We build transfer units for a large appliance manufacturer, which reopens our prices every year.
We need a rodless air cylinder, 16 mm bore and 200 mm stroke, for stations where a projecting rod has no room.

1. Volume is 10,000 a year of this bore, over all strokes. A new stroke must not need new tools.
2. This is a middle-priced product. Cost matters at every yearly round, but a leaking unit costs us more than it saves.
3. Nominal thrust (pressure times bore area) is 100 N at 0.5 MPa and 160 N at 0.8 MPa, both ways. Speed is 100 to 1,000 mm/s.
4. The slider carries 15 kg resting on it, or 3 kg on a wall or under a ceiling, centred on its load face, with no outside guide.
5. It brings 15 kg at 300 mm/s, or 1.5 kg at 1,000 mm/s, softly to rest by itself, adjustable from outside. Beyond that our shock absorbers strike the slider on its centre line, 32.3 mm above the mounting face, with up to 400 N.
6. Supply is filtered air at 0.15 to 0.8 MPa; proof pressure is 1.2 MPa. It works indoors in factory dust at 5 to 60 °C.
7. Hoses use M5 fittings with 8 mm seats. Both must be able to go to either end, from the side or the end face. One long side stands against a guard and needs no access for air or adjustment.
8. Our frame has holes on 353 x 30 mm, for M3 screws from above or M5 from below. The load face is 37 mm above the frame, with four M4 threads on 40 x 20 mm.
9. Room, without the hose fittings, is 400 mm long and 45 mm wide, with nothing above the load face. Mass is at most 1.0 kg.
10. Our 4 mm round magnetic switches must sense both ends of stroke.
11. The maker turns, mills, saws, bends sheet, welds, assembles and leak tests. Its suppliers cast, forge, extrude, mould plastics and rubber, press, sinter, grind, plate and paint.

## Design

**What the loads come to**

A 16 mm bore has 201 mm², so 0.5 MPa gives 100 N and 0.8 MPa gives 161 N. At 0.15 MPa only 30 N is left to overcome all friction, so every seal has to run lightly.

The piston pushes 14 mm above the frame and the load sits at 37 mm. Full thrust therefore pitches the slider with 160 N x 23 mm = 3.7 N m. On a wall, 30 N at the load face rolls it with 0.7 N m.

**Getting the force out of a closed tube**

A magnetic coupling through a plain tube can't leak. But it must hold 160 N with reserve, it slips when the load is knocked, and its round tube resists no roll, so a guide has to be added. A cable over end pulleys needs two cable seals and stretches.

I choose a slotted tube. A web 2.2 mm thick passes through a 3.4 mm slot and joins a double piston to the slider. Table, web and hollow core are one 6063 aluminium extrusion, the yoke. A bolted joint would have to fit inside the slot.

A turned 6061 piston enters each end of the core, and its shoulder lands on the core's end. Air always presses it that way, so the cross pin only keeps the pieces together. Nose to nose the pistons measure 103.4 mm. With two 8 mm spigots, two 20 mm heads and 0.3 mm spare at each end, the body is the stroke plus 160 mm.

**Closing the slot against pressure**

A belt closes the slot from inside, dips 7 mm through the hollow core and rises behind it. It stands still while the bend travels. Its curved underside completes the bore for the piston seals.

At proof pressure its 1 mm middle bridges 3.8 mm between the edges of the slot's lead-in. With a modulus of 250 MPa it bulges 5 x 1.2 x 3.8⁴ / (384 x 250 x 1/12) = 0.16 mm. A rubber-soft grade of 25 MPa would bulge ten times as far, into the slot. So the belt is hard TPU, 64 Shore D. Its two slender fins grip the slot by 0.1 mm a side and hold it up when there is no air.

The slot also weakens the tube. The tube's weakest section, 3.3 mm thick beside the switch groove, carries 1.2 x (9.5 x 4.75 + 8 x 5.6) = 108 N mm per mm of length at proof. That is 6 x 108 / 3.3² = 60 MPa, plus 3 MPa of tension, against a yield of about 170 for 6063-T6.

**Keeping dust out**

A stainless spring band, 9 x 0.1 mm, covers the slot and arches over a roller in the slider. Its tightest radius is 25 mm: 195,000 x 0.1 / 50 = 390 MPa. Magnet strips could hold it down, but they collect steel dust. Instead a soft TPU backing is bonded under it, with barbed legs that snap into the tube. Each end cap carries a rubber scraper, and a shoe that presses the band home.

**Carrying the load without a guide**

A ball rail would carry more, but needs room, a second straight surface and money. Two acetal strips under the table run on sloping faces on top of the tube, and two acetal wear rings run in the bore. The strips take weight and roll, the rings take lift and yaw, and both share pitch.

The strips bear on about 2 x 62 x 5.1 = 630 mm², so 15 kg gives 0.24 MPa. The pitch from full thrust moves that load 3,700 / 150 = 25 mm towards one end. Without help from the rings the peak there is 2 x 150 / (10.2 x 18) = 1.6 MPa, and acetal yields near 60. The wall load puts 0.69 N m / 10.6 mm = 65 N on one strip, or 0.2 MPa. In the web it gives 30 x 11.6 / (44 x 2.2² / 6) = 10 MPa. Under a ceiling, the rings' four 5 mm lands see about 30 / (4 x 5 x 8.5) = 0.2 MPa. The web has 0.6 mm a side in the slot. Acetal pads on the separators have 0.1 mm, so they touch first.

**Stopping**

A hollow boss in each head enters a seal in the piston for about the last 12 mm. Trapped air then leaves only past a needle. Taking up 0.8 J, with the slider's own mass, over 12 mm needs 67 N on average, besides 160 N of drive at 0.8 MPa. On the 181 mm² round the boss that is 1.25 MPa, more than proof pressure, and the peak is higher. More energy than this would need a longer cushion and so a longer body, and the absorbers are there for it.

They strike a steel stopper, which passes the blow through a steel plate into the yoke, so the plastic cap carries none of it. With 400 N the plate sees about 200 x 5.8 / (6.2 x 2² / 6) = 280 MPa, against 355.

**Air to either end**

An outside pipe would use up width and could be knocked off. Two 3 mm passages in the tube instead join each chamber to both heads. Each head has two M5 ports on the rear side and two on its end face. Two of the eight are fed and six are plugged. Needles are on the rear side too. The narrowest feed drilling is 2.5 mm, where air moves at 201 / 4.9 = 41 m/s at full speed.

The heads are die-cast zinc. Aluminium would save about 2 x 16 cm³ x 4 g = 0.13 kg, but zinc casts tighter round crossing drillings and the mass limit allows it. Pockets core the heavy places. The port side has no draft, so the fittings' seats are square.

With 15 kg at the end of stroke, the near foot carries 118 N, 16.5 mm beyond the joint. That 1.9 N m puts about 90 N on the lowest of three M3 screws. Proof pressure adds 241 x 8.7 / 19.5 = 108 N to it.

**One set of tools for every stroke**

Only tube, belt, band and backing change with stroke, and all four are cut from long stock. The tube is extruded with a bridge over the slot, so that bore and belt seat can be sized while it is closed. The slot and sloping faces are then cut from the bore, and the tube is hard anodised. Most small plastic and rubber parts are moulded, the cover and stopper plate stamped, the stopper headed, and the acetal roller, like the pistons and other round metal parts, turned. O-rings, screws, dowels, spring pins and magnets are bought.

**Assembly and service**

1. Build up the heads and pistons.
2. Fit strips, separators and roller to the yoke, then push in and pin the pistons.
3. Thread the belt through, and slide the carriage into the tube.
4. Fit the heads, pull the belt taut and trim it.
5. Lay the band, slide in the cover and screw on the caps.
6. Push in the belt clamps and tighten their set screws, one end first.
7. Cycle under air and check for leaks.

To change the band, take off caps and cover and draw out the clamps. The heads stay on. There are no cables.

**Check against the brief**

- Volume and new strokes: met; four pieces are cut to another length.
- Cost: not costed. Pieces, tools and assembly must be priced at 10,000 a year before release, and the buyer must be asked for a target.
- Thrust: met, 100 and 161 N nominal. Breakaway at 0.15 MPa is to be tested.
- Stroke: met, 200.6 mm between stops.
- Speed: to be tested at both ends of the range.
- Payload: stresses are low in strips and web; wear and running under the pitching moment are to be tested.
- Soft stop: not yet met at full supply; the rest is to be tested. At 0.8 MPa the cushion's peak passes proof pressure, so before release the peak must be worked out, the belt made stiff enough to hold it at 60 °C, and all that holds the air proved above it. A stiffer belt will drag more at 0.15 MPa. The model still has the present belt, not the stiffer one. Absorber blow: the plate holds, at 280 MPa; its life under repeated blows is to be tested.
- Proof pressure: to be tested. The tube has margin, and each head is leak tested. The belt is the weak spot. Its modulus falls to about 110 MPa at 60 °C, so the bulge grows to 0.36 mm. A warm cushion test comes first.
- Dust: to be tested.
- Temperature: to be tested at 5 and 60 °C. Heat takes about 16 x 40 x 0.00009 = 0.06 mm of the wear rings' 0.1 mm clearance, so their fit must first be worked out with its tolerances.
- Hoses and guard side: ports and needles are placed as asked, but the seats are met only at nominal size. Hole positions must be toleranced to keep two small gaps, or the holes moved apart, before release. The two 8 mm seats on the left end face are 0.5 mm apart, and the lower side seat clears the needle's bore by 0.1 mm.
- Mounting and load face: met, 353 x 30 and 37 mm, with M3 from above or M5 from below, and four M4 threads on 40 x 20 mm.
- Room: met, 362 x 37 x 37 mm over the belt clamps, within 400 x 45 mm.
- Mass: met, no more than 0.85 kg of the 1.0 allowed. Zinc heads use up some of the margin.
- Switches: each wear ring carries a magnet, facing opposite sides, and each groove sees its magnet at both ends. Switching is to be tested.

Play in the rings lets the slider shift a few tenths under side load. I accept that for a cylinder without a rail.

design.py (build123d, millimetres) builds the pieces and their assembly, and ends with product, the parts list, where each made piece names the folder of its shop programs. Its other words: bodies: what moves as one, the first standing still; joins: how the copies of a body hold; joints: a tree, each at 0 in the pose drawn; holds_by: the pair that keeps a setting, or hand, or load; stops: copies that meet at the end of a range; couples: gears, screws, belts and cables; order: each copy with the way it comes from, and how far; show: about six seconds of the product at work; stands: false if it is held, hung or bolted down; mounted: what a wall, door or bench holds; bends: pressed aside as the other moves; in_place: wound, tied or threaded where it sits; carries: the load of its use; yearly: how many are made in a year; spec: the ratings, loads, sizes and flows of such a product; drives: what moves each axis; tools: tool points with their payload. Part 1 of 2:

FILE: design.py
"""Rodless air cylinder, basic type: 16 mm bore, 200 mm stroke.

X runs along the tube, the ports are on +Y, and the mounting face is z = 0.
Moving pieces are built about the slider's middle, heads about the tube's end face.
"""

from collections import namedtuple
from math import atan, cos, degrees, radians, sin, sqrt, tan

from build123d import *


# ---------------------------------------------------------------- main sizes
BORE = 16
STROKE = 200
SPARE = 0.3  # at each end, so that no tolerance shortens the stroke
AXIS_Z = 14  # the bore's axis above the base
HEIGHT = 37
LENGTH = STROKE + 160
SLIDER_AT = -8
DRILL_POINT = 118

# ---------------------------------------------------------------- heads
HEAD_L, HEAD_W, HEAD_H = 20, 37, 27
HEAD_EDGE_R, HEAD_DRAFT, CORE_DRAFT = 0.5, 1, 1.5
CROWN_H, CROWN_W = 27.8, 15.4
VALLEY_Y, VALLEY_Z, VALLEY_EDGE_Y = 8.5, 26.5, 9.6  # a groove along each foot of the crown
MOUNT_IN, MOUNT_PITCH = 3.5, 30  # base holes on 353 x 30, for M3 from above
MOUNT_D, MOUNT_CBORE_D, MOUNT_CBORE_DEPTH = 3.5, 6, 3
MOUNT_THREAD, MOUNT_THREAD_DEPTH = 5, 10  # M5 x 0.8 from below
TIE_PLACES = [(-9, 22.7), (9, 22.7), (0, 3.2)]  # y, z of the head screws
TIE_CLEAR_D, TIE_CBORE_D, TIE_CBORE_DEPTH, TIE_SCREW_L = 3.4, 5.8, 3.5, 25
TIE_CORE_D, TIE_CORE_DEPTH = 4.2, 13  # the holes are cored wider from the tube's side
DOWEL_D, DOWEL_L, DOWEL_AT = 2.5, 8, (5.2, 4)  # clocks each head on the tube
DOWEL_TIGHT_D, DOWEL_SLIP_D = 2.48, 2.55  # in the head, and in the tube before it is anodised
SET_PLACES = [(4.5, -2.6), (4.5, 2.6), (15, 0)]  # from the tube's end, and y
SET_THREAD, SET_SCREW_L = 2.5, 2.5
WINDOW_W, WINDOW_TOP, WINDOW_DRAFT = 9.6, 25.2, 0.7  # way for belt, clamp and band
SPIGOT_D, SPIGOT_L, SPIGOT_LEAD = 15.95, 8, 0.6
GASKET_ID, GASKET_CORD = 13.5, 1.5
GASKET_AT, GASKET_GROOVE_D, GASKET_GROOVE_W = 5, 13.6, 2
# Pockets in the underside core the heavy places, and keep 2 or more from every air way: x from the tube's end, y, and depth
FRONT_POCKETS = [((2.6, 12.4), (-17, -14), 16), ((2, 7.6), (-7.1, -3.9), 17), ((14.5, 18.4), (-11, -4.3), 17)]
HEAD_POCKETS = {-1: [*FRONT_POCKETS, ((8.5, 12.4), (7, 16.5), 2.8)], 1: [*FRONT_POCKETS, ((10.2, 18.3), (4.6, 10.8), 9.4)]}
HEAD_POCKET_R, HEAD_POCKET_FLOOR_R = 1, 0.6
CORING_D, CORING_DEPTH, CORING_AT = 4.5, 7, (-10.6, 16.8)  # cores the plain side, from the face that the tube covers
DISH_D, DISH_DEPTH = 12, 0.5  # lets air onto a piston that has landed

# ---------------------------------------------------------------- air ways
PORT_THREAD, PORT_DEPTH, PORT_LEAD_D = 5, 6.8, 5.6  # ports M5 x 0.8, ISO 16030: each has a flat, square seat of 8 for its gasket
UPPER_PORT, LOWER_PORT = (11, 16.5), (6, 7.2)  # side ports: from the tube's end, and z
CENTRE_PORT_Z = 11
SECOND_PORT = {1: (9, 14), -1: (8, 8)}  # y, z on the right end face
SECOND_PORT_END = {1: 10.5, -1: 6.5}  # where it meets its side port, from the tube's end
PLUG_L, PLUG_SUNK = 5, 0.5
PASSAGE_D, PASSAGE_Y, PASSAGE_Z = 3, 10.5, 7
RING_ID, RING_CORD, RING_SEAT_D, RING_SEAT_DEPTH = 4, 1, 6, 0.8  # O-rings of the passages
GALLERY_D, GALLERY_END = 4, {1: 7, -1: 13}  # on the bore's axis
LINK_D, LINK_SLOPE = 2.5, 10  # rises from the right head's lower port to its centre port
CROSS_D, RISER_D = 3, 2.8  # from the upper port to the front passage
BALL_D, BALL_SEAT_D, BALL_SEAT_DEPTH = 3, 2.97, 3.5

# ---------------------------------------------------------------- cushions
BOSS_D, BOSS_BORE, BOSS_OUT, BOSS_IN = 5, 3, 16, 6  # cushions the last 12 mm
BOSS_PRESS, BOSS_NOSE_D, BOSS_NOSE_L, BOSS_LEAD = 0.04, 4, 2.5, 0.3
BLEED_D, BLEED_Y = 1.5, 4.8  # from the chamber to the needle
NEEDLE_AT = 4  # from the tube's end
RETAINER_D, RETAINER_ID, RETAINER_T, RETAINER_DEPTH = 6, 3.2, 0.25, 1.4
NEEDLE_BORE, NEEDLE_BORE_DEPTH, NEEDLE_LEAD_D, NEEDLE_RING_ID = 5, 7.2, 5.5, 3.2
NEEDLE_THREAD, NEEDLE_PITCH, NEEDLE_THREAD_DEPTH = 4, 0.5, 13.5  # M4 x 0.5
NEEDLE_ROOM_DEPTH, NEEDLE_SEAT_D = 14.6, 2
NEEDLE_TURNS, NEEDLE_OPEN = 3, 1  # full travel, and the setting
NEEDLE_HEAD_D, NEEDLE_HEAD_L, NEEDLE_SLOT_W, NEEDLE_SLOT_DEPTH = 4.9, 3.9, 0.8, 1
NEEDLE_GROOVE_AT, NEEDLE_GROOVE_D, NEEDLE_GROOVE_W = 1.6, 3.4, 1.5
NEEDLE_NECK_D, NEEDLE_NECK_L, NEEDLE_THREAD_L = 3.2, 1.6, 4.3
NEEDLE_STEM_D, NEEDLE_TIP_D, NEEDLE_TAPER = 2.5, 1.4, 10

# ---------------------------------------------------------------- tube
TUBE_L = LENGTH - 2 * HEAD_L
TUBE_W, TUBE_EDGE_R, BORE_LEAD = 32, 0.4, 0.5
RELIEF_Y, RELIEF_DEPTH = (4, 9), 0.4  # in the underside
FOOT_H, SUPPORT_GROOVE_TOP, SUPPORT_GROOVE_Y = 1.6, 4.6, 13.4  # takes the side supports
SWITCH_D, SWITCH_Y, SWITCH_Z, SWITCH_MOUTH = 4.2, 13.3, 12.5, 3.1  # groove for 4 mm round switches
ENTRY_L, ENTRY_W, ENTRY_R = 36, 4.4, 6  # switches go in where a groove's lips are cut away, at the end that its magnet doesn't reach
SHOULDER_Z, SHOULDER_R = 17.6, 1.2
SHELF, WAIST = (13.3, 18.2), (11.6, 20.8)
WING_Y, WING_UNDER_Z, WING_R, WING_SLOPE = 14.6, 24.4, 0.7, 7
RECESS_W, RECESS_Z = 9.4, 24.2  # holds the dust band
THROAT_Y, THROAT_Z, LEAD_ANGLE = 4.35, 24, 30  # the recess narrows to a throat, which the backing's barbs snap under
GROOVE_Y, GROOVE_Z, LAND_Y = (3.5, 4.85), 22.7, 3  # room for the barbs, beside the lands that carry the backing
SLOT_W, STEP_W, STEP_Z, MOUTH_Z = 3.4, 4.6, 22.8, 22.2
SLOT_LEAD = (0.2, 0.3)  # leads the belt's fins into the slot: across, and high
TIE_THREAD_DEPTH = 10

# ---------------------------------------------------------------- belt and band
BELT_W, BELT_FLOOR_Z, BELT_TOP_Z, BELT_GROOVE_W = 6.8, 23, 23.8, 2.4
FIN_GRIP = 0.1  # the fins hold the belt up in the slot while there is no air; it is extruded within 0.05 a side
FIN_ROOT_T, FIN_TIP_T, FIN_LEAD = 0.45, 0.3, (0.2, 0.3)  # slender, so that they bend and the belt's floor doesn't; the lead-in: across, and high
BELT_DIP, BELT_DIP_HALF, BELT_ENTRY_R = 7, 44, 25  # its way through the piston
BAND_W = 9
BAND_T, BACKING_T = 0.1, 0.55  # the band bears 390 MPa in its tightest bend
BAND_LIFT, BAND_LIFT_HALF, BAND_ENTRY_R = 7, 36, 25  # its way through the slider
BAND_L, BACKING_L = LENGTH, TUBE_L - 2  # the backing stops short of the heads
LEG_Y, LEG_ROOT_Z, LEG_TIP_Z, LEG_TIP_W = (3.75, 4.25), 24.45, 22.9, 0.25  # the backing's legs bend inward as they snap in
BARB_GRIP, BARB_LAND = 0.35, 0.1  # a side; 0.18 is left at the limits of both extrusions
BAND_Z = RECESS_Z + BACKING_T
BAND_TOP = BAND_Z + BAND_T
CLAMP_FACE_W, CLAMP_FACE_Z, CLAMP_FACE_T = 11, (20.4, 27), 1
CLAMP_PANEL, CLAMP_PANEL_DEPTH = (8.6, 3.8), 0.2  # sunk field in its face
CLAMP_NOSE_L, CLAMP_NOSE_TOP, CLAMP_NOSE_RIB = 2.5, 0.4, 0.6  # the nose slips under the band and rides up on the belt
CLAMP_W, CLAMP_RIB_W, CLAMP_FOOT_Y, CLAMP_BITE = 9.3, 0.8, (3.85, 4.3), 0.25

# ---------------------------------------------------------------- yoke
SLIDER_L, SLIDER_W, CAP_T = 80, 30, 6
YOKE_HALF = SLIDER_L / 2 - CAP_T
TABLE_EDGE, TABLE_SIDE_Z, TABLE_GAP = 0.5, 27.3, 0.75
TABLE_UNDER_Z = BAND_TOP + TABLE_GAP
LOAD_PITCH, LOAD_THREAD, LOAD_DEPTH = (40, 20), 4, 6  # four M4 x 0.7 for the load
SIDE_Z, SIDE_CBORE_D, SIDE_CBORE_DEPTH, SIDE_EDGE = 32.6, 7, 2, 0.25  # M4 x 0.7 for the floating bracket
CHANNEL_W, CHANNEL_Z = 12.2, 29.4
CLIP_Y, CLIP_Z, CLIP_RAMP = 7.5, 30.7, 0.6  # undercuts for the cover's feet
BAND_WAY_W, RAMP_FROM, RAMP_END_Z = 10.2, 5, 26.1
WEB_W = 2.2  # stays clear of the slot when a side load takes up the pistons' play; the separators' pads touch first
HAUNCH_W, HAUNCH_Z, HAUNCH_RISE = 4, 21.7, 1  # walls the separators' pegs
CORE_D, CORE_BORE, CORE_HALF, CORE_LEAD = 15, 11, 22, 0.3
KEY_Z, KEY_PLAY = 10.3, 0.05  # the flat in the core's bore clocks each piston, and its end stops it
STRIP_HALF, STRIP_Y, STRIP_TOP, STRIP_PLAY = YOKE_HALF - 0.5, (7.8, 13.4), 27.4, 0.15
STRIP_LEAD, STRIP_DRAFT = (2.5, 0.5), 2  # the ramp at each end: long, and high
STUD_D, STUD_PRESS, STUD_L, STUD_X = 3, 0.1, 2.2, 11  # two studs hold each strip
PIN_D, PIN_L, PIN_X, PIN_Z = 2.5, 14, 18.5, 12.8  # spring pins
PIN_SEAT_D, PIN_LEAD_D = 5, 3.4  # each is pressed in flush with its spot face
ROLLER_D, ROLLER_L, ROLLER_BORE, AXLE_D, AXLE_L = 4.5, 4.6, 1.7, 1.5, 8
ROLLER_Z = RECESS_Z + BAND_LIFT - ROLLER_D / 2
NEST_L, NEST_W, NEST_R, NEST_Z = 6.4, 5, 1.3, 26.4  # the roller's pocket
AXLE_SLOT_W, AXLE_SLOT_L = 1.59, 9.6
PEG_D, PEG_L, PEG_Z, PEG_PLAY = 2, 3.5, 21.3, 0.1
SEPARATOR_L, SEPARATOR_T, SHOE_W, SHOE_Z, PAD_W, PAD_Z = 4, 1.9, 6, 24.5, 3.2, 23.1
EAR_L, EAR_W, EAR_Z = 1.2, 9.2, (19.3, 20.3)  # the wear ring traps the separator by its ears

# ---------------------------------------------------------------- pistons
NOSE_X = (TUBE_L - STROKE) / 2 - SPIGOT_L - SPARE
PISTON_D, NOSE_L, COLLAR_L, PISTON_EDGE = 15, 2, 1.8, 0.4
SEAL_GROOVE_D, SEAL_GROOVE_W = 11, 3.2
COLLAR_X = NOSE_X - NOSE_L - SEAL_GROOVE_W - COLLAR_L
COLLAR_SEAT_D, COLLAR_RELIEF = 12, 0.5  # the wear ring bears on the seat; outside it the collar stands back from the stub of the ring's gate
TAIL_D, TAIL_X, FLAT_Z, RAMP_GAP = 10.95, 8, 18.4, 0.1
LIP_GAP = 0.4  # between the piston's ramp and the belt's lips
POCKET_D, POCKET_DEPTH, POCKET_MOUTH_D = 6, 17, 7  # takes the cushion boss
CHECK_GROOVE_AT, CHECK_GROOVE_D, CHECK_GROOVE_W = 1, 8.6, 2.6
WEAR_D, WEAR_BORE, WEAR_LAND, WEAR_WAIST_D, WEAR_PLAY = 15.9, 11, 5, 15.2, 0.15
WEAR_CHANNEL_W, WEAR_BRIDGE_X = 7.4, 34.5
WEAR_CROWN_R = 7  # rounder than the belt's underside, so that it carries the middle and clears the lips
MAGNET_SIZE = (6, 1.5, 4)
STAKE_L, STAKE_T, STAKE_W = 0.8, 0.5, 3  # lips that are hot-staked over the magnet's ends
# Lip seals, free: radius, and distance from the heel
PISTON_SEAL = [(5.5, 0), (7.7, 0), (7.8, 1), (8.2, 2.5), (8.1, 2.8), (7.4, 2.8), (7, 1.4), (6.5, 1.4), (6.1, 2.8), (5.4, 2.8), (5.3, 2.5), (5.45, 1)]
CUSHION_SEAL = [(2.8, 0), (4.25, 0), (4.3, 0.9), (4.45, 2), (4.4, 2.3), (3.8, 2.3), (3.6, 1.3), (3.3, 1.3), (3, 2.3), (2.4, 2.3), (2.35, 2), (2.7, 0.8)]

# ---------------------------------------------------------------- slider caps and cover
CAP_W, CAP_TOP, CAP_GAP, CAP_EDGE_R, CAP_DRAFT = 29.6, 36.6, 1, 0.5, 1
CAP_SCREW_Y, CAP_SCREW_Z, CAP_SCREW_L, CAP_THREAD_DEPTH = 11.3, 32, 10, 8
CAP_RECESS_W, CAP_RECESS_DEPTH = 6.1, 3
SPACER_D, SPACER_BORE, SPACER_EDGE = 4.2, 3.2, 0.2
SPACER_HOLE_D, SPACER_SEAT_D, SPACER_SEAT_DEPTH = 4.25, 4.3, 1.5  # the spacers dowel the cap to the yoke
SPACER_NIP = 0.1  # a screw squeezes the cap by this before it lands on its spacer
STOPPER_Z, STOPPER_D, STOPPER_PROUD = 32.3, 5, 0.3
STOPPER_HEAD_D, STOPPER_HEAD_T = 6, 1
ANVIL_W, ANVIL_H, ANVIL_T, ANVIL_R = 16, 6.2, 2, 1  # bridges the channel behind the stopper
GUIDE_W, GUIDE_IN, GUIDE_TOP, GUIDE_GAP = 8.6, 3, 27.8, 0.15  # the cap's shoe, which presses the band home
SCRAPER_AT = BAND_LIFT_HALF - YOKE_HALF  # from the cap's back, where the shoe ends
SCRAPER_W, SCRAPER_T, SCRAPER_Z, SCRAPER_LIP_W, SCRAPER_LIP_T = 11, 1.8, (26.5, 28.2), 8.8, 0.8
SCRAPER_BITE, SCRAPER_GRIP = 0.3, 0.1  # on the band, and on each wall of its slot
MOULDED_PLAY = 0.1  # a side
COVER_W, COVER_T, COVER_R, COVER_TOP = 12, 0.3, 0.4, 36.9
COVER_FOOT_ANGLE, COVER_SPRING = 45, 0.2  # its feet are drawn free; the undercuts bend each leg in by this
COVER_LEAD = (2, 0.8)  # clipped corners lead the feet in: along, and across
COVER_KNEE_Z = CLIP_Z + (CHANNEL_W - COVER_W) / 2 + COVER_SPRING
COVER_FOOT_L = (COVER_KNEE_Z - CHANNEL_Z - COVER_T * sin(radians(COVER_FOOT_ANGLE))) / cos(radians(COVER_FOOT_ANGLE))

PITCH = {2.5: 0.45, 3: 0.5, 4: 0.7, 5: 0.8}
X, Y, Z = Vector(1, 0, 0), Vector(0, 1, 0), Vector(0, 0, 1)
UP = (Align.CENTER, Align.CENTER, Align.MIN)
DOWN = (Align.CENTER, Align.CENTER, Align.MAX)


# ================================================================ shared shapes
def bore_z(y, d=BORE):
    """Height of a circle about the bore's axis, y off the middle."""
    return AXIS_Z + sqrt(d * d / 4 - y * y)


def wing_z(y):
    """Height of the tube's sloping bearing face."""
    return BAND_TOP + (y - RECESS_W / 2) * tan(radians(WING_SLOPE))


def point_length(d):
    return d / 2 / tan(radians(DRILL_POINT / 2))


def both_sides(half):
    return half + [(-y, *rest) for y, *rest in reversed(half) if y]


def outline(corners, mode=Mode.ADD):
    """A polygon in the open sketch; a third number rounds that corner."""
    with BuildSketch(mode=Mode.PRIVATE) as shape:
        Polygon(*[c[:2] for c in corners], align=None)
        for r in {c[2] for c in corners if len(c) == 3}:
            spots = [Vector(*c[:2]) for c in corners if c[2:] == (r,)]
            fillet([v for v in shape.vertices() if Vector(v) in spots], r)
    add(shape.sketch, mode=mode)


def half_section(points, plane=Plane.XZ):
    """What a revolve turns: radius and height about Z, or length and radius about X."""
    with BuildSketch(plane) as section:
        outline(points)
    return section.sketch


class Wave:
    """A strip's way through the slider: an entry arc at each end, and a crest arc between them."""

    def __init__(self, rise, half, entry_r):
        self.rise, self.half, self.entry_r = rise, half, entry_r
        self.way = 1 if rise > 0 else -1
        self.angle = 2 * atan(abs(rise) / half)
        self.crest_r = half / sin(self.angle) - entry_r
        self.extra = 2 * half * (self.angle / sin(self.angle) - 1)  # the length that it takes up

    def at(self, x):
        if x >= self.half:
            return 0
        if x <= self.crest_r * sin(self.angle):
            return self.rise - self.way * (self.crest_r - sqrt(self.crest_r**2 - x * x))
        return self.way * (self.entry_r - sqrt(self.entry_r**2 - (self.half - x) ** 2))

    def path(self, z, end):
        """From -end to end along the tube, at height z where the strip lies flat."""
        knee = self.crest_r * sin(self.angle)
        with BuildLine(Plane.XZ, mode=Mode.PRIVATE) as line:
            Line((-end, z), (SLIDER_AT - self.half, z))
            for x in (-knee, knee, self.half):
                TangentArc(line.edges()[-1] @ 1, (SLIDER_AT + x, z + self.at(abs(x))), tangent=line.edges()[-1] % 1)
            Line((SLIDER_AT + self.half, z), (end, z))
        return line.wire()


BELT_WAVE = Wave(-BELT_DIP, BELT_DIP_HALF, BELT_ENTRY_R)
BAND_WAVE = Wave(BAND_LIFT, BAND_LIFT_HALF, BAND_ENTRY_R)
LIP_Z = bore_z(BELT_W / 2)
# Lead-in, step and chamfer, in the tube and in the clamps
BELT_SEAT = [(SLOT_W / 2, STEP_Z + SLOT_LEAD[1]), (SLOT_W / 2 + SLOT_LEAD[0], STEP_Z), (STEP_W / 2, STEP_Z), (STEP_W / 2, MOUTH_Z), (BELT_W / 2, LIP_Z)]
WINDOW_FLOOR = LIP_Z - 0.2
RAMP_R = BELT_WAVE.crest_r + LIP_GAP  # of the piston's ramp under the belt
RAMP_CENTRE_Z = LIP_Z - BELT_DIP + BELT_WAVE.crest_r

# A drilled hole. depth is that of the full diameter; lead is a countersink's diameter.
Drilling = namedtuple("Drilling", "name at along d depth lead thread pitch thread_depth ream ream_depth flat", defaults=(0, 0, 0, 0, 0, 0, False))


def tapped(name, at, along, thread, thread_depth, depth=0, lead=0, pitch=0):
    pitch = pitch or PITCH[thread]
    return Drilling(name, at, along, round(thread - pitch, 2), depth or thread_depth + 2 * pitch, lead, thread, pitch, thread_depth)


def counterbore(name, at, along, d, depth, lead=0):
    return Drilling(name, at, along, d, depth, lead, flat=True)


def dowel_hole(at, along, d, depth, **reamed):
    return [Drilling("dowel lead-in", at, along, DOWEL_D + 0.5, 0.2), Drilling("dowel", at, along, d, depth, **reamed)]


def drill(holes):
    """Cuts the holes from the open part, each as one revolved profile."""
    for hole in holes:
        r = hole.d / 2
        mouth, deep = (hole.thread or hole.ream or hole.d) / 2, hole.thread_depth or hole.ream_depth
        points = [(0, 0), *([(hole.lead / 2, 0), (mouth, hole.lead / 2 - mouth)] if hole.lead else [(mouth, 0)])]
        points += [(mouth, deep), (r, deep)] if deep else []
        points += [(r, hole.depth), (0, hole.depth + (0 if hole.flat else point_length(hole.d)))]
        across = X if abs(hole.along.X) < 0.5 else Z
        plane = Plane(hole.at, x_dir=across, z_dir=across.cross(hole.along))
        revolve(half_section(points, plane), Axis(hole.at, hole.along), mode=Mode.SUBTRACT)


# ================================================================ tube
def tube_section(bore=BORE):
    side, r = TUBE_W / 2, TUBE_EDGE_R
    lead_z = BAND_TOP - (RECESS_W / 2 - THROAT_Y) / tan(radians(LEAD_ANGLE))
    with BuildSketch(Plane.YZ) as section:
        outline(both_sides([
            (RELIEF_Y[0], 0), (RELIEF_Y[0] + RELIEF_DEPTH, RELIEF_DEPTH), (RELIEF_Y[1] - RELIEF_DEPTH, RELIEF_DEPTH), (RELIEF_Y[1], 0),
            (side, 0, r), (side, FOOT_H, r), (SUPPORT_GROOVE_Y, FOOT_H, r), (SUPPORT_GROOVE_Y, SUPPORT_GROOVE_TOP, r), (side, SUPPORT_GROOVE_TOP, r),
            (side, SWITCH_Z - SWITCH_MOUTH / 2, r), (SWITCH_Y, SWITCH_Z - SWITCH_MOUTH / 2), (SWITCH_Y, SWITCH_Z + SWITCH_MOUTH / 2), (side, SWITCH_Z + SWITCH_MOUTH / 2, r),
            (side, SHOULDER_Z, SHOULDER_R), (*SHELF, r), (*WAIST, r), (WING_Y, WING_UNDER_Z, WING_R), (WING_Y, wing_z(WING_Y), WING_R),
            (RECESS_W / 2, BAND_TOP), (THROAT_Y, lead_z, r), (THROAT_Y, THROAT_Z, r / 2), (GROOVE_Y[1], THROAT_Z + THROAT_Y - GROOVE_Y[1], r),
            (GROOVE_Y[1], GROOVE_Z, r), (GROOVE_Y[0], GROOVE_Z, r), (LAND_Y, RECESS_Z, r), (SLOT_W / 2, RECESS_Z, r), *BELT_SEAT, (0, AXIS_Z)]))
        with Locations((0, AXIS_Z)):
            Circle(bore / 2, mode=Mode.SUBTRACT)
        with Locations((-SWITCH_Y, SWITCH_Z), (SWITCH_Y, SWITCH_Z)):
            Circle(SWITCH_D / 2, mode=Mode.SUBTRACT)
        with Locations((-PASSAGE_Y, PASSAGE_Z), (PASSAGE_Y, PASSAGE_Z)):
            Circle(PASSAGE_D / 2, mode=Mode.SUBTRACT)
    return section.sketch


TUBE_HOLES = [
    *[tapped("head screws", (s * TUBE_L / 2, y, z), -s * X, 3, TIE_THREAD_DEPTH, lead=3.3) for s in (-1, 1) for y, z in TIE_PLACES],
    *[hole for s in (-1, 1) for hole in dowel_hole((s * TUBE_L / 2, *DOWEL_AT), -s * X, DOWEL_SLIP_D, DOWEL_L / 2 + 0.7)],
]


def make_tube():
    with BuildPart() as tube:
        extrude(tube_section(), TUBE_L / 2, both=True)
        for s in (-1, 1):  # lead-in for seals and gaskets
            with Locations(Plane((s * TUBE_L / 2, 0, AXIS_Z), z_dir=-s * X)):
                Cone(BORE / 2 + BORE_LEAD, BORE / 2 - BORE_LEAD, 2 * BORE_LEAD / tan(radians(30)), align=UP, mode=Mode.SUBTRACT)
        with BuildSketch(Plane.XY.offset(SWITCH_Z)):
            with Locations(*[(-k * TUBE_L / 2, k * (SWITCH_Y + ENTRY_R)) for k in (-1, 1)]):
                SlotOverall(2 * ENTRY_L, 2 * ENTRY_R)  # runs out in the disc cutter's arc
        extrude(amount=ENTRY_W / 2, both=True, mode=Mode.SUBTRACT)
        drill(TUBE_HOLES)
    return tube.part


# ================================================================ belt, band and clamps
def belt_section(x=0):
    """Lips on the slot's chamfers, ribs under its steps, and fins in the slot."""
    lip_y = STEP_W / 2 + 0.2
    lip_z = MOUTH_Z - (MOUTH_Z - LIP_Z) * (lip_y - STEP_W / 2) / ((BELT_W - STEP_W) / 2)
    groove_y, fin_y = BELT_GROOVE_W / 2, SLOT_W / 2 + FIN_GRIP
    half = [(0, AXIS_Z), (BELT_W / 2, LIP_Z), (lip_y, lip_z), (STEP_W / 2 - 0.4, MOUTH_Z + 0.1), (STEP_W / 2 - 0.05, MOUTH_Z + 0.2), (STEP_W / 2 - 0.05, STEP_Z),
            (groove_y + FIN_ROOT_T, STEP_Z), (fin_y, BELT_TOP_Z - FIN_LEAD[1]), (fin_y - FIN_LEAD[0], BELT_TOP_Z),
            (fin_y - FIN_LEAD[0] - FIN_TIP_T, BELT_TOP_Z), (groove_y, BELT_FLOOR_Z)]
    with BuildSketch(Plane.YZ.offset(x)) as section:
        outline(both_sides(half))
        with Locations((0, AXIS_Z)):
            Circle(BORE / 2, mode=Mode.SUBTRACT)
    return section.sketch


def make_seal_belt():
    """Its ends stand out while it is threaded in and seated, and are trimmed flush once the heads are on."""
    with BuildPart() as belt:
        sweep(belt_section(-LENGTH / 2), BELT_WAVE.path(LIP_Z, LENGTH / 2))
    return belt.part


def make_dust_band():
    """One end is fixed first; a few strokes work the slack out to the other."""
    end = (BAND_L - BAND_WAVE.extra) / 2
    with BuildPart() as band:
        with BuildSketch(Plane.YZ.offset(-end)):
            with Locations((0, BAND_Z + BAND_T / 2)):
                Rectangle(BAND_W, BAND_T)
        sweep(path=BAND_WAVE.path(BAND_Z, end))
    return band.part


def backing_section(x=0):
    """A leg hangs from each edge. Its barb leads in at 30 degrees, and holds at 45."""
    inner, outer = LEG_Y
    barb_y, barb_z = THROAT_Y + BARB_GRIP, THROAT_Z - BARB_GRIP
    tip_y = barb_y - (barb_z - BARB_LAND - LEG_TIP_Z) * tan(radians(LEAD_ANGLE))
    knee_z = THROAT_Z + THROAT_Y - outer
    with BuildSketch(Plane.YZ.offset(x)) as section:
        outline(both_sides([(LAND_Y, RECESS_Z), (inner, LEG_ROOT_Z, 0.2), (inner, barb_z), (tip_y - LEG_TIP_W, LEG_TIP_Z), (tip_y, LEG_TIP_Z),
                            (barb_y, barb_z - BARB_LAND), (barb_y, barb_z), (outer, knee_z), (outer, BAND_Z)]))
    return section.sketch


def make_band_backing():
    """Bonded under the band; its barbs hold the band down in the tube's recess."""
    with BuildPart() as backing:
        sweep(backing_section(-BACKING_L / 2), BAND_WAVE.path(BAND_Z, BACKING_L / 2))
    return backing.part


def make_belt_clamp():
    """A saddle between band and belt. The set screws press the band on it and its feet on the head; its rib then squeezes the belt by a quarter."""
    with BuildPart() as clamp:
        for x in (0, HEAD_L):  # rib and feet follow the window's draft
            fall = x * tan(radians(WINDOW_DRAFT))
            floor = WINDOW_FLOOR - fall
            with BuildSketch(Plane.YZ.offset(x)):
                outline(both_sides([(CLAMP_RIB_W / 2, BELT_FLOOR_Z - CLAMP_BITE - fall), (CLAMP_RIB_W / 2, BELT_TOP_Z), (SLOT_W / 2, BELT_TOP_Z), *BELT_SEAT,
                                    *((y, floor) for y in CLAMP_FOOT_Y), (CLAMP_W / 2, floor + HEAD_EDGE_R), (CLAMP_W / 2, BAND_Z)]))
        loft(ruled=True)
        with BuildSketch(Plane.XZ):
            outline([(0, BAND_Z - CLAMP_NOSE_TOP), (CLAMP_NOSE_L, BAND_Z), (0, BAND_Z)])
        extrude(amount=CLAMP_W, both=True, mode=Mode.SUBTRACT)
        with BuildSketch(Plane.XZ):
            rib = BELT_FLOOR_Z - CLAMP_BITE
            outline([(0, rib + CLAMP_NOSE_RIB), (0, rib - CLAMP_NOSE_RIB), (2 * CLAMP_NOSE_L, rib - CLAMP_NOSE_RIB)])
        extrude(amount=BELT_GROOVE_W / 2, both=True, mode=Mode.SUBTRACT)
        with BuildSketch(Plane.YZ.offset(HEAD_L)):
            with Locations((0, sum(CLAMP_FACE_Z) / 2)):
                RectangleRounded(CLAMP_FACE_W, CLAMP_FACE_Z[1] - CLAMP_FACE_Z[0], HEAD_EDGE_R)
        extrude(amount=CLAMP_FACE_T, dir=X)
        with BuildSketch(Plane.YZ.offset(HEAD_L + CLAMP_FACE_T)):
            with Locations((0, sum(CLAMP_FACE_Z) / 2)):
                RectangleRounded(*CLAMP_PANEL, HEAD_EDGE_R)
        extrude(amount=CLAMP_PANEL_DEPTH, dir=-X, mode=Mode.SUBTRACT)
    return clamp.part


# ================================================================ heads; s is 1 on the right, -1 on the left
def head_holes(s):
    """The rear passage and the lower ports serve the right chamber; the front passage and the upper ports the left one."""
    end, side, inward = s * HEAD_L, HEAD_W / 2, -s * X
    mounts = [(s * (HEAD_L - MOUNT_IN), k * MOUNT_PITCH / 2) for k in (-1, 1)]
    upper, lower, needle = (s * UPPER_PORT[0], side, UPPER_PORT[1]), (s * LOWER_PORT[0], side, LOWER_PORT[1]), (s * NEEDLE_AT, side, AXIS_Z)
    port = lambda name, at, along, depth: tapped(name, at, along, PORT_THREAD, PORT_DEPTH, depth, PORT_LEAD_D)
    holes = [
        *[tapped("base threads", (x, y, 0), Z, MOUNT_THREAD, MOUNT_THREAD_DEPTH) for x, y in mounts],
        *[Drilling("base holes", (x, y, HEAD_H), -Z, MOUNT_D, HEAD_H - MOUNT_THREAD_DEPTH) for x, y in mounts],
        *[counterbore("base counterbores", (x, y, HEAD_H), -Z, MOUNT_CBORE_D, MOUNT_CBORE_DEPTH) for x, y in mounts],
        *[tapped("set screws", (s * x, y, CROWN_H), -Z, SET_THREAD, CROWN_H - WINDOW_TOP + 1, CROWN_H - WINDOW_TOP + 1.7, SET_THREAD + 0.4) for x, y in SET_PLACES],
        *[counterbore("head screw counterbores", (end, y, z), inward, TIE_CBORE_D, TIE_CBORE_DEPTH) for y, z in TIE_PLACES],
        Drilling("front passage", (0, -PASSAGE_Y, PASSAGE_Z), -inward, PASSAGE_D, UPPER_PORT[0] + 0.5),
        Drilling("rear passage", (0, PASSAGE_Y, PASSAGE_Z), -inward, PASSAGE_D, LOWER_PORT[0] + 0.5),
        *dowel_hole((0, *DOWEL_AT), -inward, DOWEL_D - 0.2, DOWEL_L / 2 + 0.7, ream=DOWEL_TIGHT_D, ream_depth=DOWEL_L / 2),
        *[counterbore("O-ring seats", (0, y, PASSAGE_Z), -inward, RING_SEAT_D, RING_SEAT_DEPTH) for y in (-PASSAGE_Y, PASSAGE_Y)],
        port("centre port", (end, 0, CENTRE_PORT_Z), inward, HEAD_L - NEEDLE_AT),
        port("second end port", (end, *SECOND_PORT[s]), inward, HEAD_L - SECOND_PORT_END[s]),
        port("upper port", upper, -Y, side - SECOND_PORT[s][0] if s > 0 else side + 1),
        port("lower port", lower, -Y, side - PASSAGE_Y + 1),
        Drilling("cross way", upper, -Y, CROSS_D, side + PASSAGE_Y - 1),
        Drilling("riser and ball seat", (upper[0], -PASSAGE_Y, 0), Z, RISER_D, UPPER_PORT[1] - 0.5, BALL_D + 0.5, ream=BALL_SEAT_D, ream_depth=BALL_SEAT_DEPTH),
        counterbore("retainer seat", needle, -Y, RETAINER_D, RETAINER_DEPTH),
        Drilling("O-ring lead-in", needle, -Y, NEEDLE_LEAD_D, RETAINER_DEPTH + 0.3),
        Drilling("needle bore", needle, -Y, NEEDLE_BORE - 0.2, NEEDLE_BORE_DEPTH + 0.6, ream=NEEDLE_BORE, ream_depth=NEEDLE_BORE_DEPTH),
        tapped("needle thread", needle, -Y, NEEDLE_THREAD, NEEDLE_THREAD_DEPTH, NEEDLE_ROOM_DEPTH, pitch=NEEDLE_PITCH),
        Drilling("needle seat", needle, -Y, NEEDLE_SEAT_D, side - 1.2),
        Drilling("bleed", (-s * (SPIGOT_L - DISH_DEPTH), BLEED_Y, AXIS_Z), -inward, BLEED_D, SPIGOT_L - DISH_DEPTH + NEEDLE_AT - 0.6),
    ]
    if s > 0:  # it passes through the middle of the port's thread
        along = Vector(0, -cos(radians(LINK_SLOPE)), sin(radians(LINK_SLOPE)))
        holes.append(Drilling("link", Vector(lower) - Z * PORT_DEPTH / 2 * tan(radians(LINK_SLOPE)), along, LINK_D, side))
    return holes


def head_block(s, inner=0, under=0):
    """The head's outside, widest at the die's parting just inside the end face. The port side has no draft; inner and under add stock."""
    def section(x):
        draft = (HEAD_L - HEAD_EDGE_R - x) * tan(radians(HEAD_DRAFT))
        base, top, r = (draft - under if under else 0), HEAD_H - draft, HEAD_EDGE_R + 0.1
        plain, ported = draft - HEAD_W / 2, HEAD_W / 2
        crown = both_sides([(VALLEY_EDGE_Y, top), (VALLEY_Y, VALLEY_Z - draft), (CROWN_W / 2, CROWN_H - draft)])
        with BuildSketch(Plane.YZ.offset(s * x)) as sketch:
            outline([(ported, base), (ported, top, r), *crown, (plain, top, r), (plain, base)])
        return sketch.sketch

    with BuildPart() as block:
        loft([section(-inner), section(HEAD_L - HEAD_EDGE_R)], ruled=True)
        extrude(section(HEAD_L - HEAD_EDGE_R), HEAD_EDGE_R, dir=s * X)
        rim = block.faces().sort_by(Axis.X)[-1 if s > 0 else 0].edges()
        fillet(rim.filter_by(lambda e: e.center().Z > 1), HEAD_EDGE_R - 0.05)
    return block.part


def head_pocket(s, xs, ys, depth, below=1):
    grow = below * tan(radians(CORE_DRAFT))
    with BuildPart() as pocket:
        with BuildSketch(Plane.XY.offset(-below)):
            with Locations((s * sum(xs) / 2, sum(ys) / 2)):
                Rectangle(xs[1] - xs[0] + 2 * grow, ys[1] - ys[0] + 2 * grow)
        extrude(amount=depth + below, taper=CORE_DRAFT)
        fillet(pocket.edges().group_by(Axis.Z)[1], HEAD_POCKET_R)
        fillet(pocket.edges().group_by(Axis.Z)[-1], HEAD_POCKET_FLOOR_R)
    return pocket.part


def head_coring(s, outside=1):
    slope = tan(radians(CORE_DRAFT))
    with BuildPart() as coring:
        with Locations(Plane((-s * outside, *CORING_AT), z_dir=s * X)):
            Cone(CORING_D / 2 + outside * slope, CORING_D / 2 - CORING_DEPTH * slope, outside + CORING_DEPTH, align=UP)
        fillet(coring.edges().filter_by(GeomType.CIRCLE).sort_by(SortBy.RADIUS)[0], HEAD_POCKET_R)
    return coring.part


def screw_way(s, y, z, from_tube):
    """One part of a head screw's hole, which is cast with draft from both faces."""
    d, way, length = (TIE_CORE_D, -s, TIE_CORE_DEPTH + 1) if from_tube else (TIE_CLEAR_D, s, HEAD_L - TIE_CORE_DEPTH + 1)
    with BuildPart() as hole:
        with Locations(Plane((s * TIE_CORE_DEPTH, y, z), z_dir=way * X)):
            Cone(d / 2, d / 2 + length * tan(radians(CORE_DRAFT)), length, align=UP)
    return hole.part


def window(s, start=0, end=HEAD_L):
    """The way for belt, clamp and band. Its floor carries on the bore's curve, and it widens outward."""
    def section(x):
        grow = x * tan(radians(WINDOW_DRAFT))
        with BuildSketch(Plane.YZ.offset(s * x)) as sketch:
            outline(both_sides([(WINDOW_W / 2 + grow, WINDOW_FLOOR - grow, HEAD_EDGE_R), (WINDOW_W / 2 + grow, WINDOW_TOP + grow, HEAD_EDGE_R)]))
            with Locations((0, AXIS_Z)):
                Circle(BORE / 2 - grow, mode=Mode.SUBTRACT)
        return sketch.sketch

    with BuildPart() as way:
        loft([section(start), section(end)], ruled=True)
    return way.part


def head(s):
    r, groove = SPIGOT_D / 2, (GASKET_AT - GASKET_GROOVE_W / 2, GASKET_AT + GASKET_GROOVE_W / 2)
    seat = SPIGOT_L - DISH_DEPTH
    spigot = [(0, 0), (0, r), (groove[0], r), (groove[0], GASKET_GROOVE_D / 2), (groove[1], GASKET_GROOVE_D / 2), (groove[1], r),
              (SPIGOT_L - SPIGOT_LEAD, r), (SPIGOT_L, r - SPIGOT_LEAD), (SPIGOT_L, DISH_D / 2), (seat, DISH_D / 2), (seat, 0)]
    low_y, low_z = TIE_PLACES[2]
    with BuildPart() as part:
        add(head_block(s))
        revolve(half_section([(-s * x, AXIS_Z + radius) for x, radius in spigot]), Axis((0, 0, AXIS_Z), X))
        add([head_coring(s), *(head_pocket(s, *pocket) for pocket in HEAD_POCKETS[s])], mode=Mode.SUBTRACT)
        for from_tube in (True, False):
            add([screw_way(s, y, z, from_tube) for y, z in TIE_PLACES], mode=Mode.SUBTRACT)
        add(window(s), mode=Mode.SUBTRACT)
        drill([Drilling("gallery", (-s * seat, 0, AXIS_Z), s * X, GALLERY_D, seat + GALLERY_END[s], BOSS_D + 2 * BOSS_LEAD, ream=BOSS_D, ream_depth=BOSS_IN)])
        drill(head_holes(s))
        with Locations((s * (HEAD_L - TIE_CBORE_DEPTH / 2), low_y, low_z)):  # the lowest counterbore is open downward
            Box(TIE_CBORE_DEPTH, TIE_CBORE_D, low_z, align=DOWN, mode=Mode.SUBTRACT)
    return part.part


def make_right_head():
    return head(1)


def make_left_head():
    return head(-1)


def make_cushion_boss():
    """Along Z, from the mouth of its seat."""
    r, tight = BOSS_D / 2, (BOSS_D + BOSS_PRESS) / 2
    with BuildPart() as boss:
        revolve(half_section([(BOSS_BORE / 2, -BOSS_IN), (tight - BOSS_LEAD, -BOSS_IN), (tight, BOSS_LEAD - BOSS_IN), (tight, 0), (r, BOSS_LEAD),
                              (r, BOSS_OUT + DISH_DEPTH - BOSS_NOSE_L), (BOSS_NOSE_D / 2, BOSS_OUT + DISH_DEPTH), (BOSS_BORE / 2, BOSS_OUT + DISH_DEPTH)]), Axis.Z)
    return boss.part


NEEDLE_SHUT = RETAINER_DEPTH + NEEDLE_TURNS * NEEDLE_PITCH  # depth of its top when it sits on the seat
NEEDLE_SEAT_DEPTH = NEEDLE_ROOM_DEPTH + point_length(NEEDLE_THREAD - NEEDLE_PITCH - NEEDLE_SEAT_D)
NEEDLE_L = NEEDLE_SEAT_DEPTH - NEEDLE_SHUT + (NEEDLE_SEAT_D - NEEDLE_TIP_D) / 2 / tan(radians(NEEDLE_TAPER))
NEEDLE_THREAD_AT = NEEDLE_HEAD_L + NEEDLE_NECK_L
NEEDLE_CONE_L = (NEEDLE_STEM_D - NEEDLE_TIP_D) / 2 / tan(radians(NEEDLE_TAPER))


def make_cushion_needle():
    """Its top is at z = 0, and its tip points down."""
    r, neck = NEEDLE_HEAD_D / 2, NEEDLE_THREAD_AT
    stem, groove = neck + NEEDLE_THREAD_L, NEEDLE_GROOVE_AT + NEEDLE_GROOVE_W
    steps = [(0, 0), (r, 0), (r, NEEDLE_GROOVE_AT), (NEEDLE_GROOVE_D / 2, NEEDLE_GROOVE_AT), (NEEDLE_GROOVE_D / 2, groove), (r, groove), (r, NEEDLE_HEAD_L),
             (NEEDLE_NECK_D / 2, NEEDLE_HEAD_L), (NEEDLE_NECK_D / 2, neck), (NEEDLE_THREAD / 2, neck), (NEEDLE_THREAD / 2, stem - 0.4), (NEEDLE_THREAD / 2 - 0.4, stem),
             (NEEDLE_STEM_D / 2, stem), (NEEDLE_STEM_D / 2, NEEDLE_L - NEEDLE_CONE_L), (NEEDLE_TIP_D / 2, NEEDLE_L), (0, NEEDLE_L)]
    with BuildPart() as needle:
        revolve(half_section([(radius, -depth) for radius, depth in steps]), Axis.Z)
        Box(2 * NEEDLE_HEAD_D, NEEDLE_SLOT_W, NEEDLE_SLOT_DEPTH, align=DOWN, mode=Mode.SUBTRACT)
    return needle.part


# ================================================================ yoke
def core_bore(stock=0, plane=Plane.YZ):
    """Round, with a flat at the bottom."""
    with BuildSketch(plane) as section:
        with Locations((0, AXIS_Z)):
            Circle(CORE_BORE / 2 - stock)
        outline(both_sides([(CORE_BORE, 0), (CORE_BORE, KEY_Z + stock)]), Mode.SUBTRACT)
    return section.sketch


def yoke_section():
    """The outside of the extrusion."""
    side, clip = SLIDER_W / 2, CLIP_Z - CLIP_RAMP
    with BuildSketch(Plane.YZ) as section:
        outline(both_sides([
            (HAUNCH_W / 2, AXIS_Z), (HAUNCH_W / 2, HAUNCH_Z), (WEB_W / 2, HAUNCH_Z + HAUNCH_RISE), (WEB_W / 2, TABLE_UNDER_Z, 0.8),
            (BAND_WAY_W / 2, TABLE_UNDER_Z), (STRIP_Y[1], wing_z(STRIP_Y[1]) + TABLE_GAP), (side, TABLE_SIDE_Z, 0.4), (side, HEIGHT - TABLE_EDGE), (side - TABLE_EDGE, HEIGHT),
            (CHANNEL_W / 2, HEIGHT, 0.3), (CHANNEL_W / 2, CLIP_Z), (CHANNEL_W / 2 + CLIP_RAMP, clip), (CLIP_Y, clip, 0.3), (CLIP_Y, CHANNEL_Z, 0.3)]))
        with Locations((0, AXIS_Z)):
            Circle(CORE_D / 2)
    return section.sketch


STRIP_MIDDLE = sum(STRIP_Y) / 2
YOKE_HOLES = [
    *[tapped("load threads", (i * LOAD_PITCH[0] / 2, k * LOAD_PITCH[1] / 2, HEIGHT), -Z, LOAD_THREAD, LOAD_DEPTH, lead=LOAD_THREAD + 0.5) for i in (-1, 1) for k in (-1, 1)],
    *[tapped("bracket thread", (0, k * SLIDER_W / 2, SIDE_Z), -k * Y, LOAD_THREAD, (SLIDER_W - CHANNEL_W) / 2 + 1.6) for k in (-1, 1)],
    *[counterbore("bracket seat", (0, k * SLIDER_W / 2, SIDE_Z), -k * Y, SIDE_CBORE_D, SIDE_CBORE_DEPTH, SIDE_CBORE_D + 2 * SIDE_EDGE) for k in (-1, 1)],
    *[tapped("cap screws", (s * YOKE_HALF, k * CAP_SCREW_Y, CAP_SCREW_Z), -s * X, 3, CAP_THREAD_DEPTH) for s in (-1, 1) for k in (-1, 1)],
    *[counterbore("spacer seats", (s * YOKE_HALF, k * CAP_SCREW_Y, CAP_SCREW_Z), -s * X, SPACER_SEAT_D, SPACER_SEAT_DEPTH, SPACER_SEAT_D + 0.6) for s in (-1, 1) for k in (-1, 1)],
    *[Drilling("separator peg", (s * CORE_HALF, 0, PEG_Z), -s * X, PEG_D, PEG_L + 0.5) for s in (-1, 1)],
    *[Drilling("strip studs", (i * STUD_X, k * STRIP_MIDDLE, STRIP_TOP), Z, STUD_D - 0.2, STUD_L + 1, ream=STUD_D, ream_depth=STUD_L + 0.4) for i in (-1, 1) for k in (-1, 1)],
    *[Drilling("spring pin", (s * PIN_X, s * PIN_L / 2, PIN_Z), -s * Y, PIN_D, PIN_L + 1, PIN_LEAD_D) for s in (-1, 1)],
    *[counterbore("spring pin's spot face", (s * PIN_X, s * CORE_D / 2, PIN_Z), -s * Y, PIN_SEAT_D, (CORE_D - PIN_L) / 2) for s in (-1, 1)],
]


def make_yoke():
    """Table, web and core in one extrusion."""
    with BuildPart() as yoke:
        extrude(yoke_section(), YOKE_HALF, both=True)
        extrude(core_bore(), YOKE_HALF, both=True, mode=Mode.SUBTRACT)
        with BuildSketch(Plane.XY.offset(STRIP_TOP)):  # seats of the bearing strips
            with GridLocations(0, 2 * STRIP_MIDDLE, 1, 2):
                Rectangle(2 * YOKE_HALF, STRIP_Y[1] - STRIP_Y[0])
        extrude(amount=TABLE_UNDER_Z - STRIP_TOP, mode=Mode.SUBTRACT)
        for s in (-1, 1):
            with BuildSketch(Plane.YZ.offset(s * CORE_HALF)):  # core and web are cut back, and the floor opened for the band
                outline(both_sides([(CORE_D, 0), (CORE_D, TABLE_UNDER_Z), (BAND_WAY_W / 2, TABLE_UNDER_Z), (BAND_WAY_W / 2, CHANNEL_Z)]))
            extrude(amount=YOKE_HALF - CORE_HALF, dir=s * X, mode=Mode.SUBTRACT)
            with BuildSketch(Plane.XZ):  # ramp under the band
                outline([(s * RAMP_FROM, CHANNEL_Z), (s * CORE_HALF, RAMP_END_Z), (s * CORE_HALF, CHANNEL_Z)])
            extrude(amount=BAND_WAY_W / 2, both=True, mode=Mode.SUBTRACT)
            mouth = yoke.faces().filter_by(Plane.YZ).sort_by_distance((s * CORE_HALF, 0, KEY_Z))[0]
            chamfer(mouth.inner_wires()[0].edges(), CORE_LEAD)
        with BuildSketch(Plane.XY.offset(CHANNEL_Z)):
            RectangleRounded(NEST_L, NEST_W, NEST_R)
        extrude(amount=NEST_Z - CHANNEL_Z, mode=Mode.SUBTRACT)
        with BuildSketch(Plane.XY.offset(CHANNEL_Z)):
            SlotOverall(AXLE_SLOT_L, AXLE_SLOT_W, rotation=90)
        extrude(amount=ROLLER_Z - AXLE_D / 2 - CHANNEL_Z, mode=Mode.SUBTRACT)
        drill(YOKE_HOLES)
    return yoke.part


def make_bearing_strip():
    """Runs on the tube's wing. Wing and seat are each milled from their bore within 0.02, and the strip is moulded within 0.05; the pistons float 0.1."""
    (lead_l, lead_h), slope = STRIP_LEAD, tan(radians(STRIP_DRAFT))
    inner, outer = STRIP_Y[0] + STRIP_PLAY, STRIP_Y[1] - STRIP_PLAY
    low_inner, low_outer = inner + (STRIP_TOP - wing_z(inner)) * slope, outer - (STRIP_TOP - wing_z(outer)) * slope
    with BuildPart() as strip:
        with BuildSketch(Plane.YZ):
            outline([(inner, STRIP_TOP), (low_inner, wing_z(low_inner)), (low_outer, wing_z(low_outer)), (outer, STRIP_TOP)])
        extrude(amount=STRIP_HALF, both=True)
        sole = strip.faces().sort_by(Axis.Z)[0]
        chamfer(sole.edges().filter_by(Axis.X, reverse=True), lead_l, lead_h, reference=sole)
        with Locations(*[(k * STUD_X, STRIP_MIDDLE, STRIP_TOP) for k in (-1, 1)]):
            Cylinder((STUD_D + STUD_PRESS) / 2, STUD_L, align=UP)
        chamfer(strip.edges().group_by(Axis.Z)[-1], 0.4)
    return strip.part


def make_separator():
    """Parts the strips: its keel runs in the belt's groove, its shoe under the band, its pads between the slot's walls."""
    root, tip = CORE_HALF, CORE_HALF + SEPARATOR_L
    keel = lambda x: BELT_FLOOR_Z + BELT_WAVE.at(x) + RAMP_GAP
    shoe = lambda x: RECESS_Z + BAND_WAVE.at(x)
    with BuildPart() as separator:
        with BuildSketch(Plane.XZ):
            outline([(root, keel(root)), (tip, keel(tip), 1.5), (tip, SHOE_Z), (root, SHOE_Z)])
        extrude(amount=SEPARATOR_T / 2, both=True)
        with BuildSketch(Plane.XZ):
            outline([(root, PAD_Z), (tip, PAD_Z), (tip, SHOE_Z), (root, SHOE_Z)])
        extrude(amount=PAD_W / 2, both=True)
        with BuildSketch(Plane.XZ):
            outline([(root, SHOE_Z), (tip, SHOE_Z), (tip, shoe(tip), 0.5), (root, shoe(root))])
        extrude(amount=SHOE_W / 2, both=True)
        with BuildSketch(Plane.YZ.offset(root)):
            outline(both_sides([(EAR_W / 2, z) for z in EAR_Z]))
        extrude(amount=EAR_L, dir=X)
        r = (PEG_D - PEG_PLAY) / 2
        revolve(half_section([(root, PEG_Z), (root, PEG_Z + r), (root - PEG_L + 0.3, PEG_Z + r), (root - PEG_L, PEG_Z + r - 0.3), (root - PEG_L, PEG_Z)]), Axis((0, 0, PEG_Z), X))
    return separator.part


def make_roller():
    with BuildPart() as roller:
        Cylinder(ROLLER_D / 2, ROLLER_L)
        Hole(ROLLER_BORE / 2)
    return roller.part


# ================================================================ piston
PISTON_PIN_HOLE = Drilling("spring pin", (PIN_X, TAIL_D / 2, PIN_Z), -Y, PIN_D, TAIL_D + 0.3, PIN_LEAD_D + 0.3)

def make_piston():
    r, e, tail = PISTON_D / 2, PISTON_EDGE, TAIL_D / 2
    groove = (COLLAR_X + COLLAR_L, NOSE_X - NOSE_L)
    check = (NOSE_X - CHECK_GROOVE_AT, NOSE_X - CHECK_GROOVE_AT - CHECK_GROOVE_W)
    floor, back = NOSE_X - POCKET_DEPTH, COLLAR_X + COLLAR_RELIEF
    steps = [(TAIL_X, 0), (TAIL_X, tail - e), (TAIL_X + e, tail), (COLLAR_X, tail),
             (COLLAR_X, COLLAR_SEAT_D / 2), (back, COLLAR_SEAT_D / 2), (back, r - e), (back + e, r), (groove[0], r),
             (groove[0], SEAL_GROOVE_D / 2), (groove[1], SEAL_GROOVE_D / 2), (groove[1], r), (NOSE_X - e, r), (NOSE_X, r - e),
             (NOSE_X, POCKET_MOUTH_D / 2), (check[0], POCKET_MOUTH_D / 2), (check[0], CHECK_GROOVE_D / 2),
             (check[1], CHECK_GROOVE_D / 2), (check[1], POCKET_D / 2), (floor, POCKET_D / 2), (floor - point_length(POCKET_D), 0)]
    with BuildPart() as piston:
        revolve(half_section([(x, AXIS_Z + radius) for x, radius in steps]), Axis((0, 0, AXIS_Z), X))
        with BuildSketch(Plane.XZ):  # flat that clocks the wear ring
            outline([(0, FLAT_Z), (COLLAR_X, FLAT_Z), (COLLAR_X, HEIGHT), (0, HEIGHT)])
        extrude(amount=r, both=True, mode=Mode.SUBTRACT)
        with BuildSketch(Plane.XZ):  # flat that clocks the piston; its shoulder lands on the core, and passes on the thrust
            outline([(0, 0), (CORE_HALF, 0), (CORE_HALF, KEY_Z + KEY_PLAY), (0, KEY_Z + KEY_PLAY)])
        extrude(amount=r, both=True, mode=Mode.SUBTRACT)
        with BuildSketch(Plane.XZ):  # ramp that clears the belt
            with Locations((0, RAMP_CENTRE_Z)):
                Circle(RAMP_R)
        extrude(amount=r, both=True, mode=Mode.SUBTRACT)
        drill([PISTON_PIN_HOLE])
    return piston.part


WEAR_X = (CORE_HALF + WEAR_PLAY, COLLAR_X - WEAR_PLAY)
MAGNET_POCKET_L = MAGNET_SIZE[0] + 2 * MOULDED_PLAY
MAGNET_AT = (sum(WEAR_X) / 2, WEAR_BORE / 2 + MAGNET_SIZE[1] / 2, AXIS_Z)


def wear_ring_crown():
    """Follows the belt's underside up into the slot."""
    start, end = WEAR_BRIDGE_X, WEAR_X[1]
    centre_z, top_z = LIP_Z - BELT_ENTRY_R, bore_z(0) - RAMP_GAP
    with BuildPart() as crown:
        with Locations(Plane((BELT_DIP_HALF, 0, centre_z), x_dir=X, z_dir=Y)):
            Torus(top_z - WEAR_CROWN_R - centre_z, WEAR_CROWN_R)
        with BuildSketch(Plane.XZ):
            outline([(start, AXIS_Z), (end, AXIS_Z), (end, RECESS_Z), (start, RECESS_Z)])
        extrude(amount=WEAR_CHANNEL_W, both=True, mode=Mode.INTERSECT)
    return crown.part


def wear_ring_room():
    """Bore with its flat, and the belt's channel, which runs out over the crown."""
    start, end = WEAR_X
    with BuildPart() as room:
        with BuildSketch(Plane.YZ.offset(start)):
            outline(both_sides([(WEAR_CHANNEL_W / 2, AXIS_Z), (WEAR_CHANNEL_W / 2, RECESS_Z)]))
        extrude(amount=end - start, dir=X)
        add(wear_ring_crown(), mode=Mode.SUBTRACT)
        with BuildSketch(Plane.YZ.offset(start)):
            with Locations((0, AXIS_Z)):
                Circle(WEAR_BORE / 2)
            outline(both_sides([(WEAR_D, FLAT_Z + KEY_PLAY), (WEAR_D, HEIGHT)]), Mode.SUBTRACT)
        extrude(amount=end - start, dir=X)
    return room.part


def open_wear_ring():
    (start, end), r, waist = WEAR_X, WEAR_D / 2, WEAR_WAIST_D / 2
    e = r - waist
    steps = [(start, 0), (start, waist), (start + e, r), (start + WEAR_LAND, r), (start + WEAR_LAND + e, waist),
             (end - WEAR_LAND - e, waist), (end - WEAR_LAND, r), (end - e, r), (end, waist), (end, 0)]
    with BuildPart() as ring:
        revolve(half_section([(x, AXIS_Z + radius) for x, radius in steps]), Axis((0, 0, AXIS_Z), X))
        add(wear_ring_room(), mode=Mode.SUBTRACT)
        with BuildSketch(Plane.YZ.offset(start)):  # notch for the separator's ears
            outline(both_sides([(r, EAR_Z[0] - MOULDED_PLAY), (r, RECESS_Z)]))
        extrude(amount=EAR_L + MOULDED_PLAY, dir=X, mode=Mode.SUBTRACT)
        with Locations(MAGNET_AT):
            Box(MAGNET_POCKET_L, 2 * MAGNET_SIZE[1], MAGNET_SIZE[2] + 2 * MOULDED_PLAY, mode=Mode.SUBTRACT)
    return ring.part


def make_wear_ring():
    with BuildPart() as ring:
        add(open_wear_ring())
        with Locations(Vector(MAGNET_AT) + Y * (MAGNET_SIZE[1] + STAKE_T) / 2):
            with GridLocations(MAGNET_POCKET_L - STAKE_L, 0, 2, 1):
                Box(STAKE_L, STAKE_T, STAKE_W)
    return ring.part


def make_piston_seal():
    with BuildPart() as seal:
        revolve(half_section(PISTON_SEAL), Axis.Z)
    return seal.part


def make_cushion_seal():
    """Its inner lip shuts on the boss against the chamber, and lifts for air that comes in."""
    with BuildPart() as seal:
        revolve(half_section(CUSHION_SEAL), Axis.Z)
    return seal.part


# ================================================================ slider caps and cover; caps are built about the yoke's end face
def scraper_slot(below=BAND_TOP):
    """Open downward, and walled on all four sides."""
    with BuildPart() as slot:
        with BuildSketch(Plane.YZ.offset(SCRAPER_AT)):
            outline(both_sides([(SCRAPER_W / 2, below), (SCRAPER_W / 2, SCRAPER_Z[1])]))
        extrude(amount=SCRAPER_T - 2 * SCRAPER_GRIP, dir=X)
    return slot.part
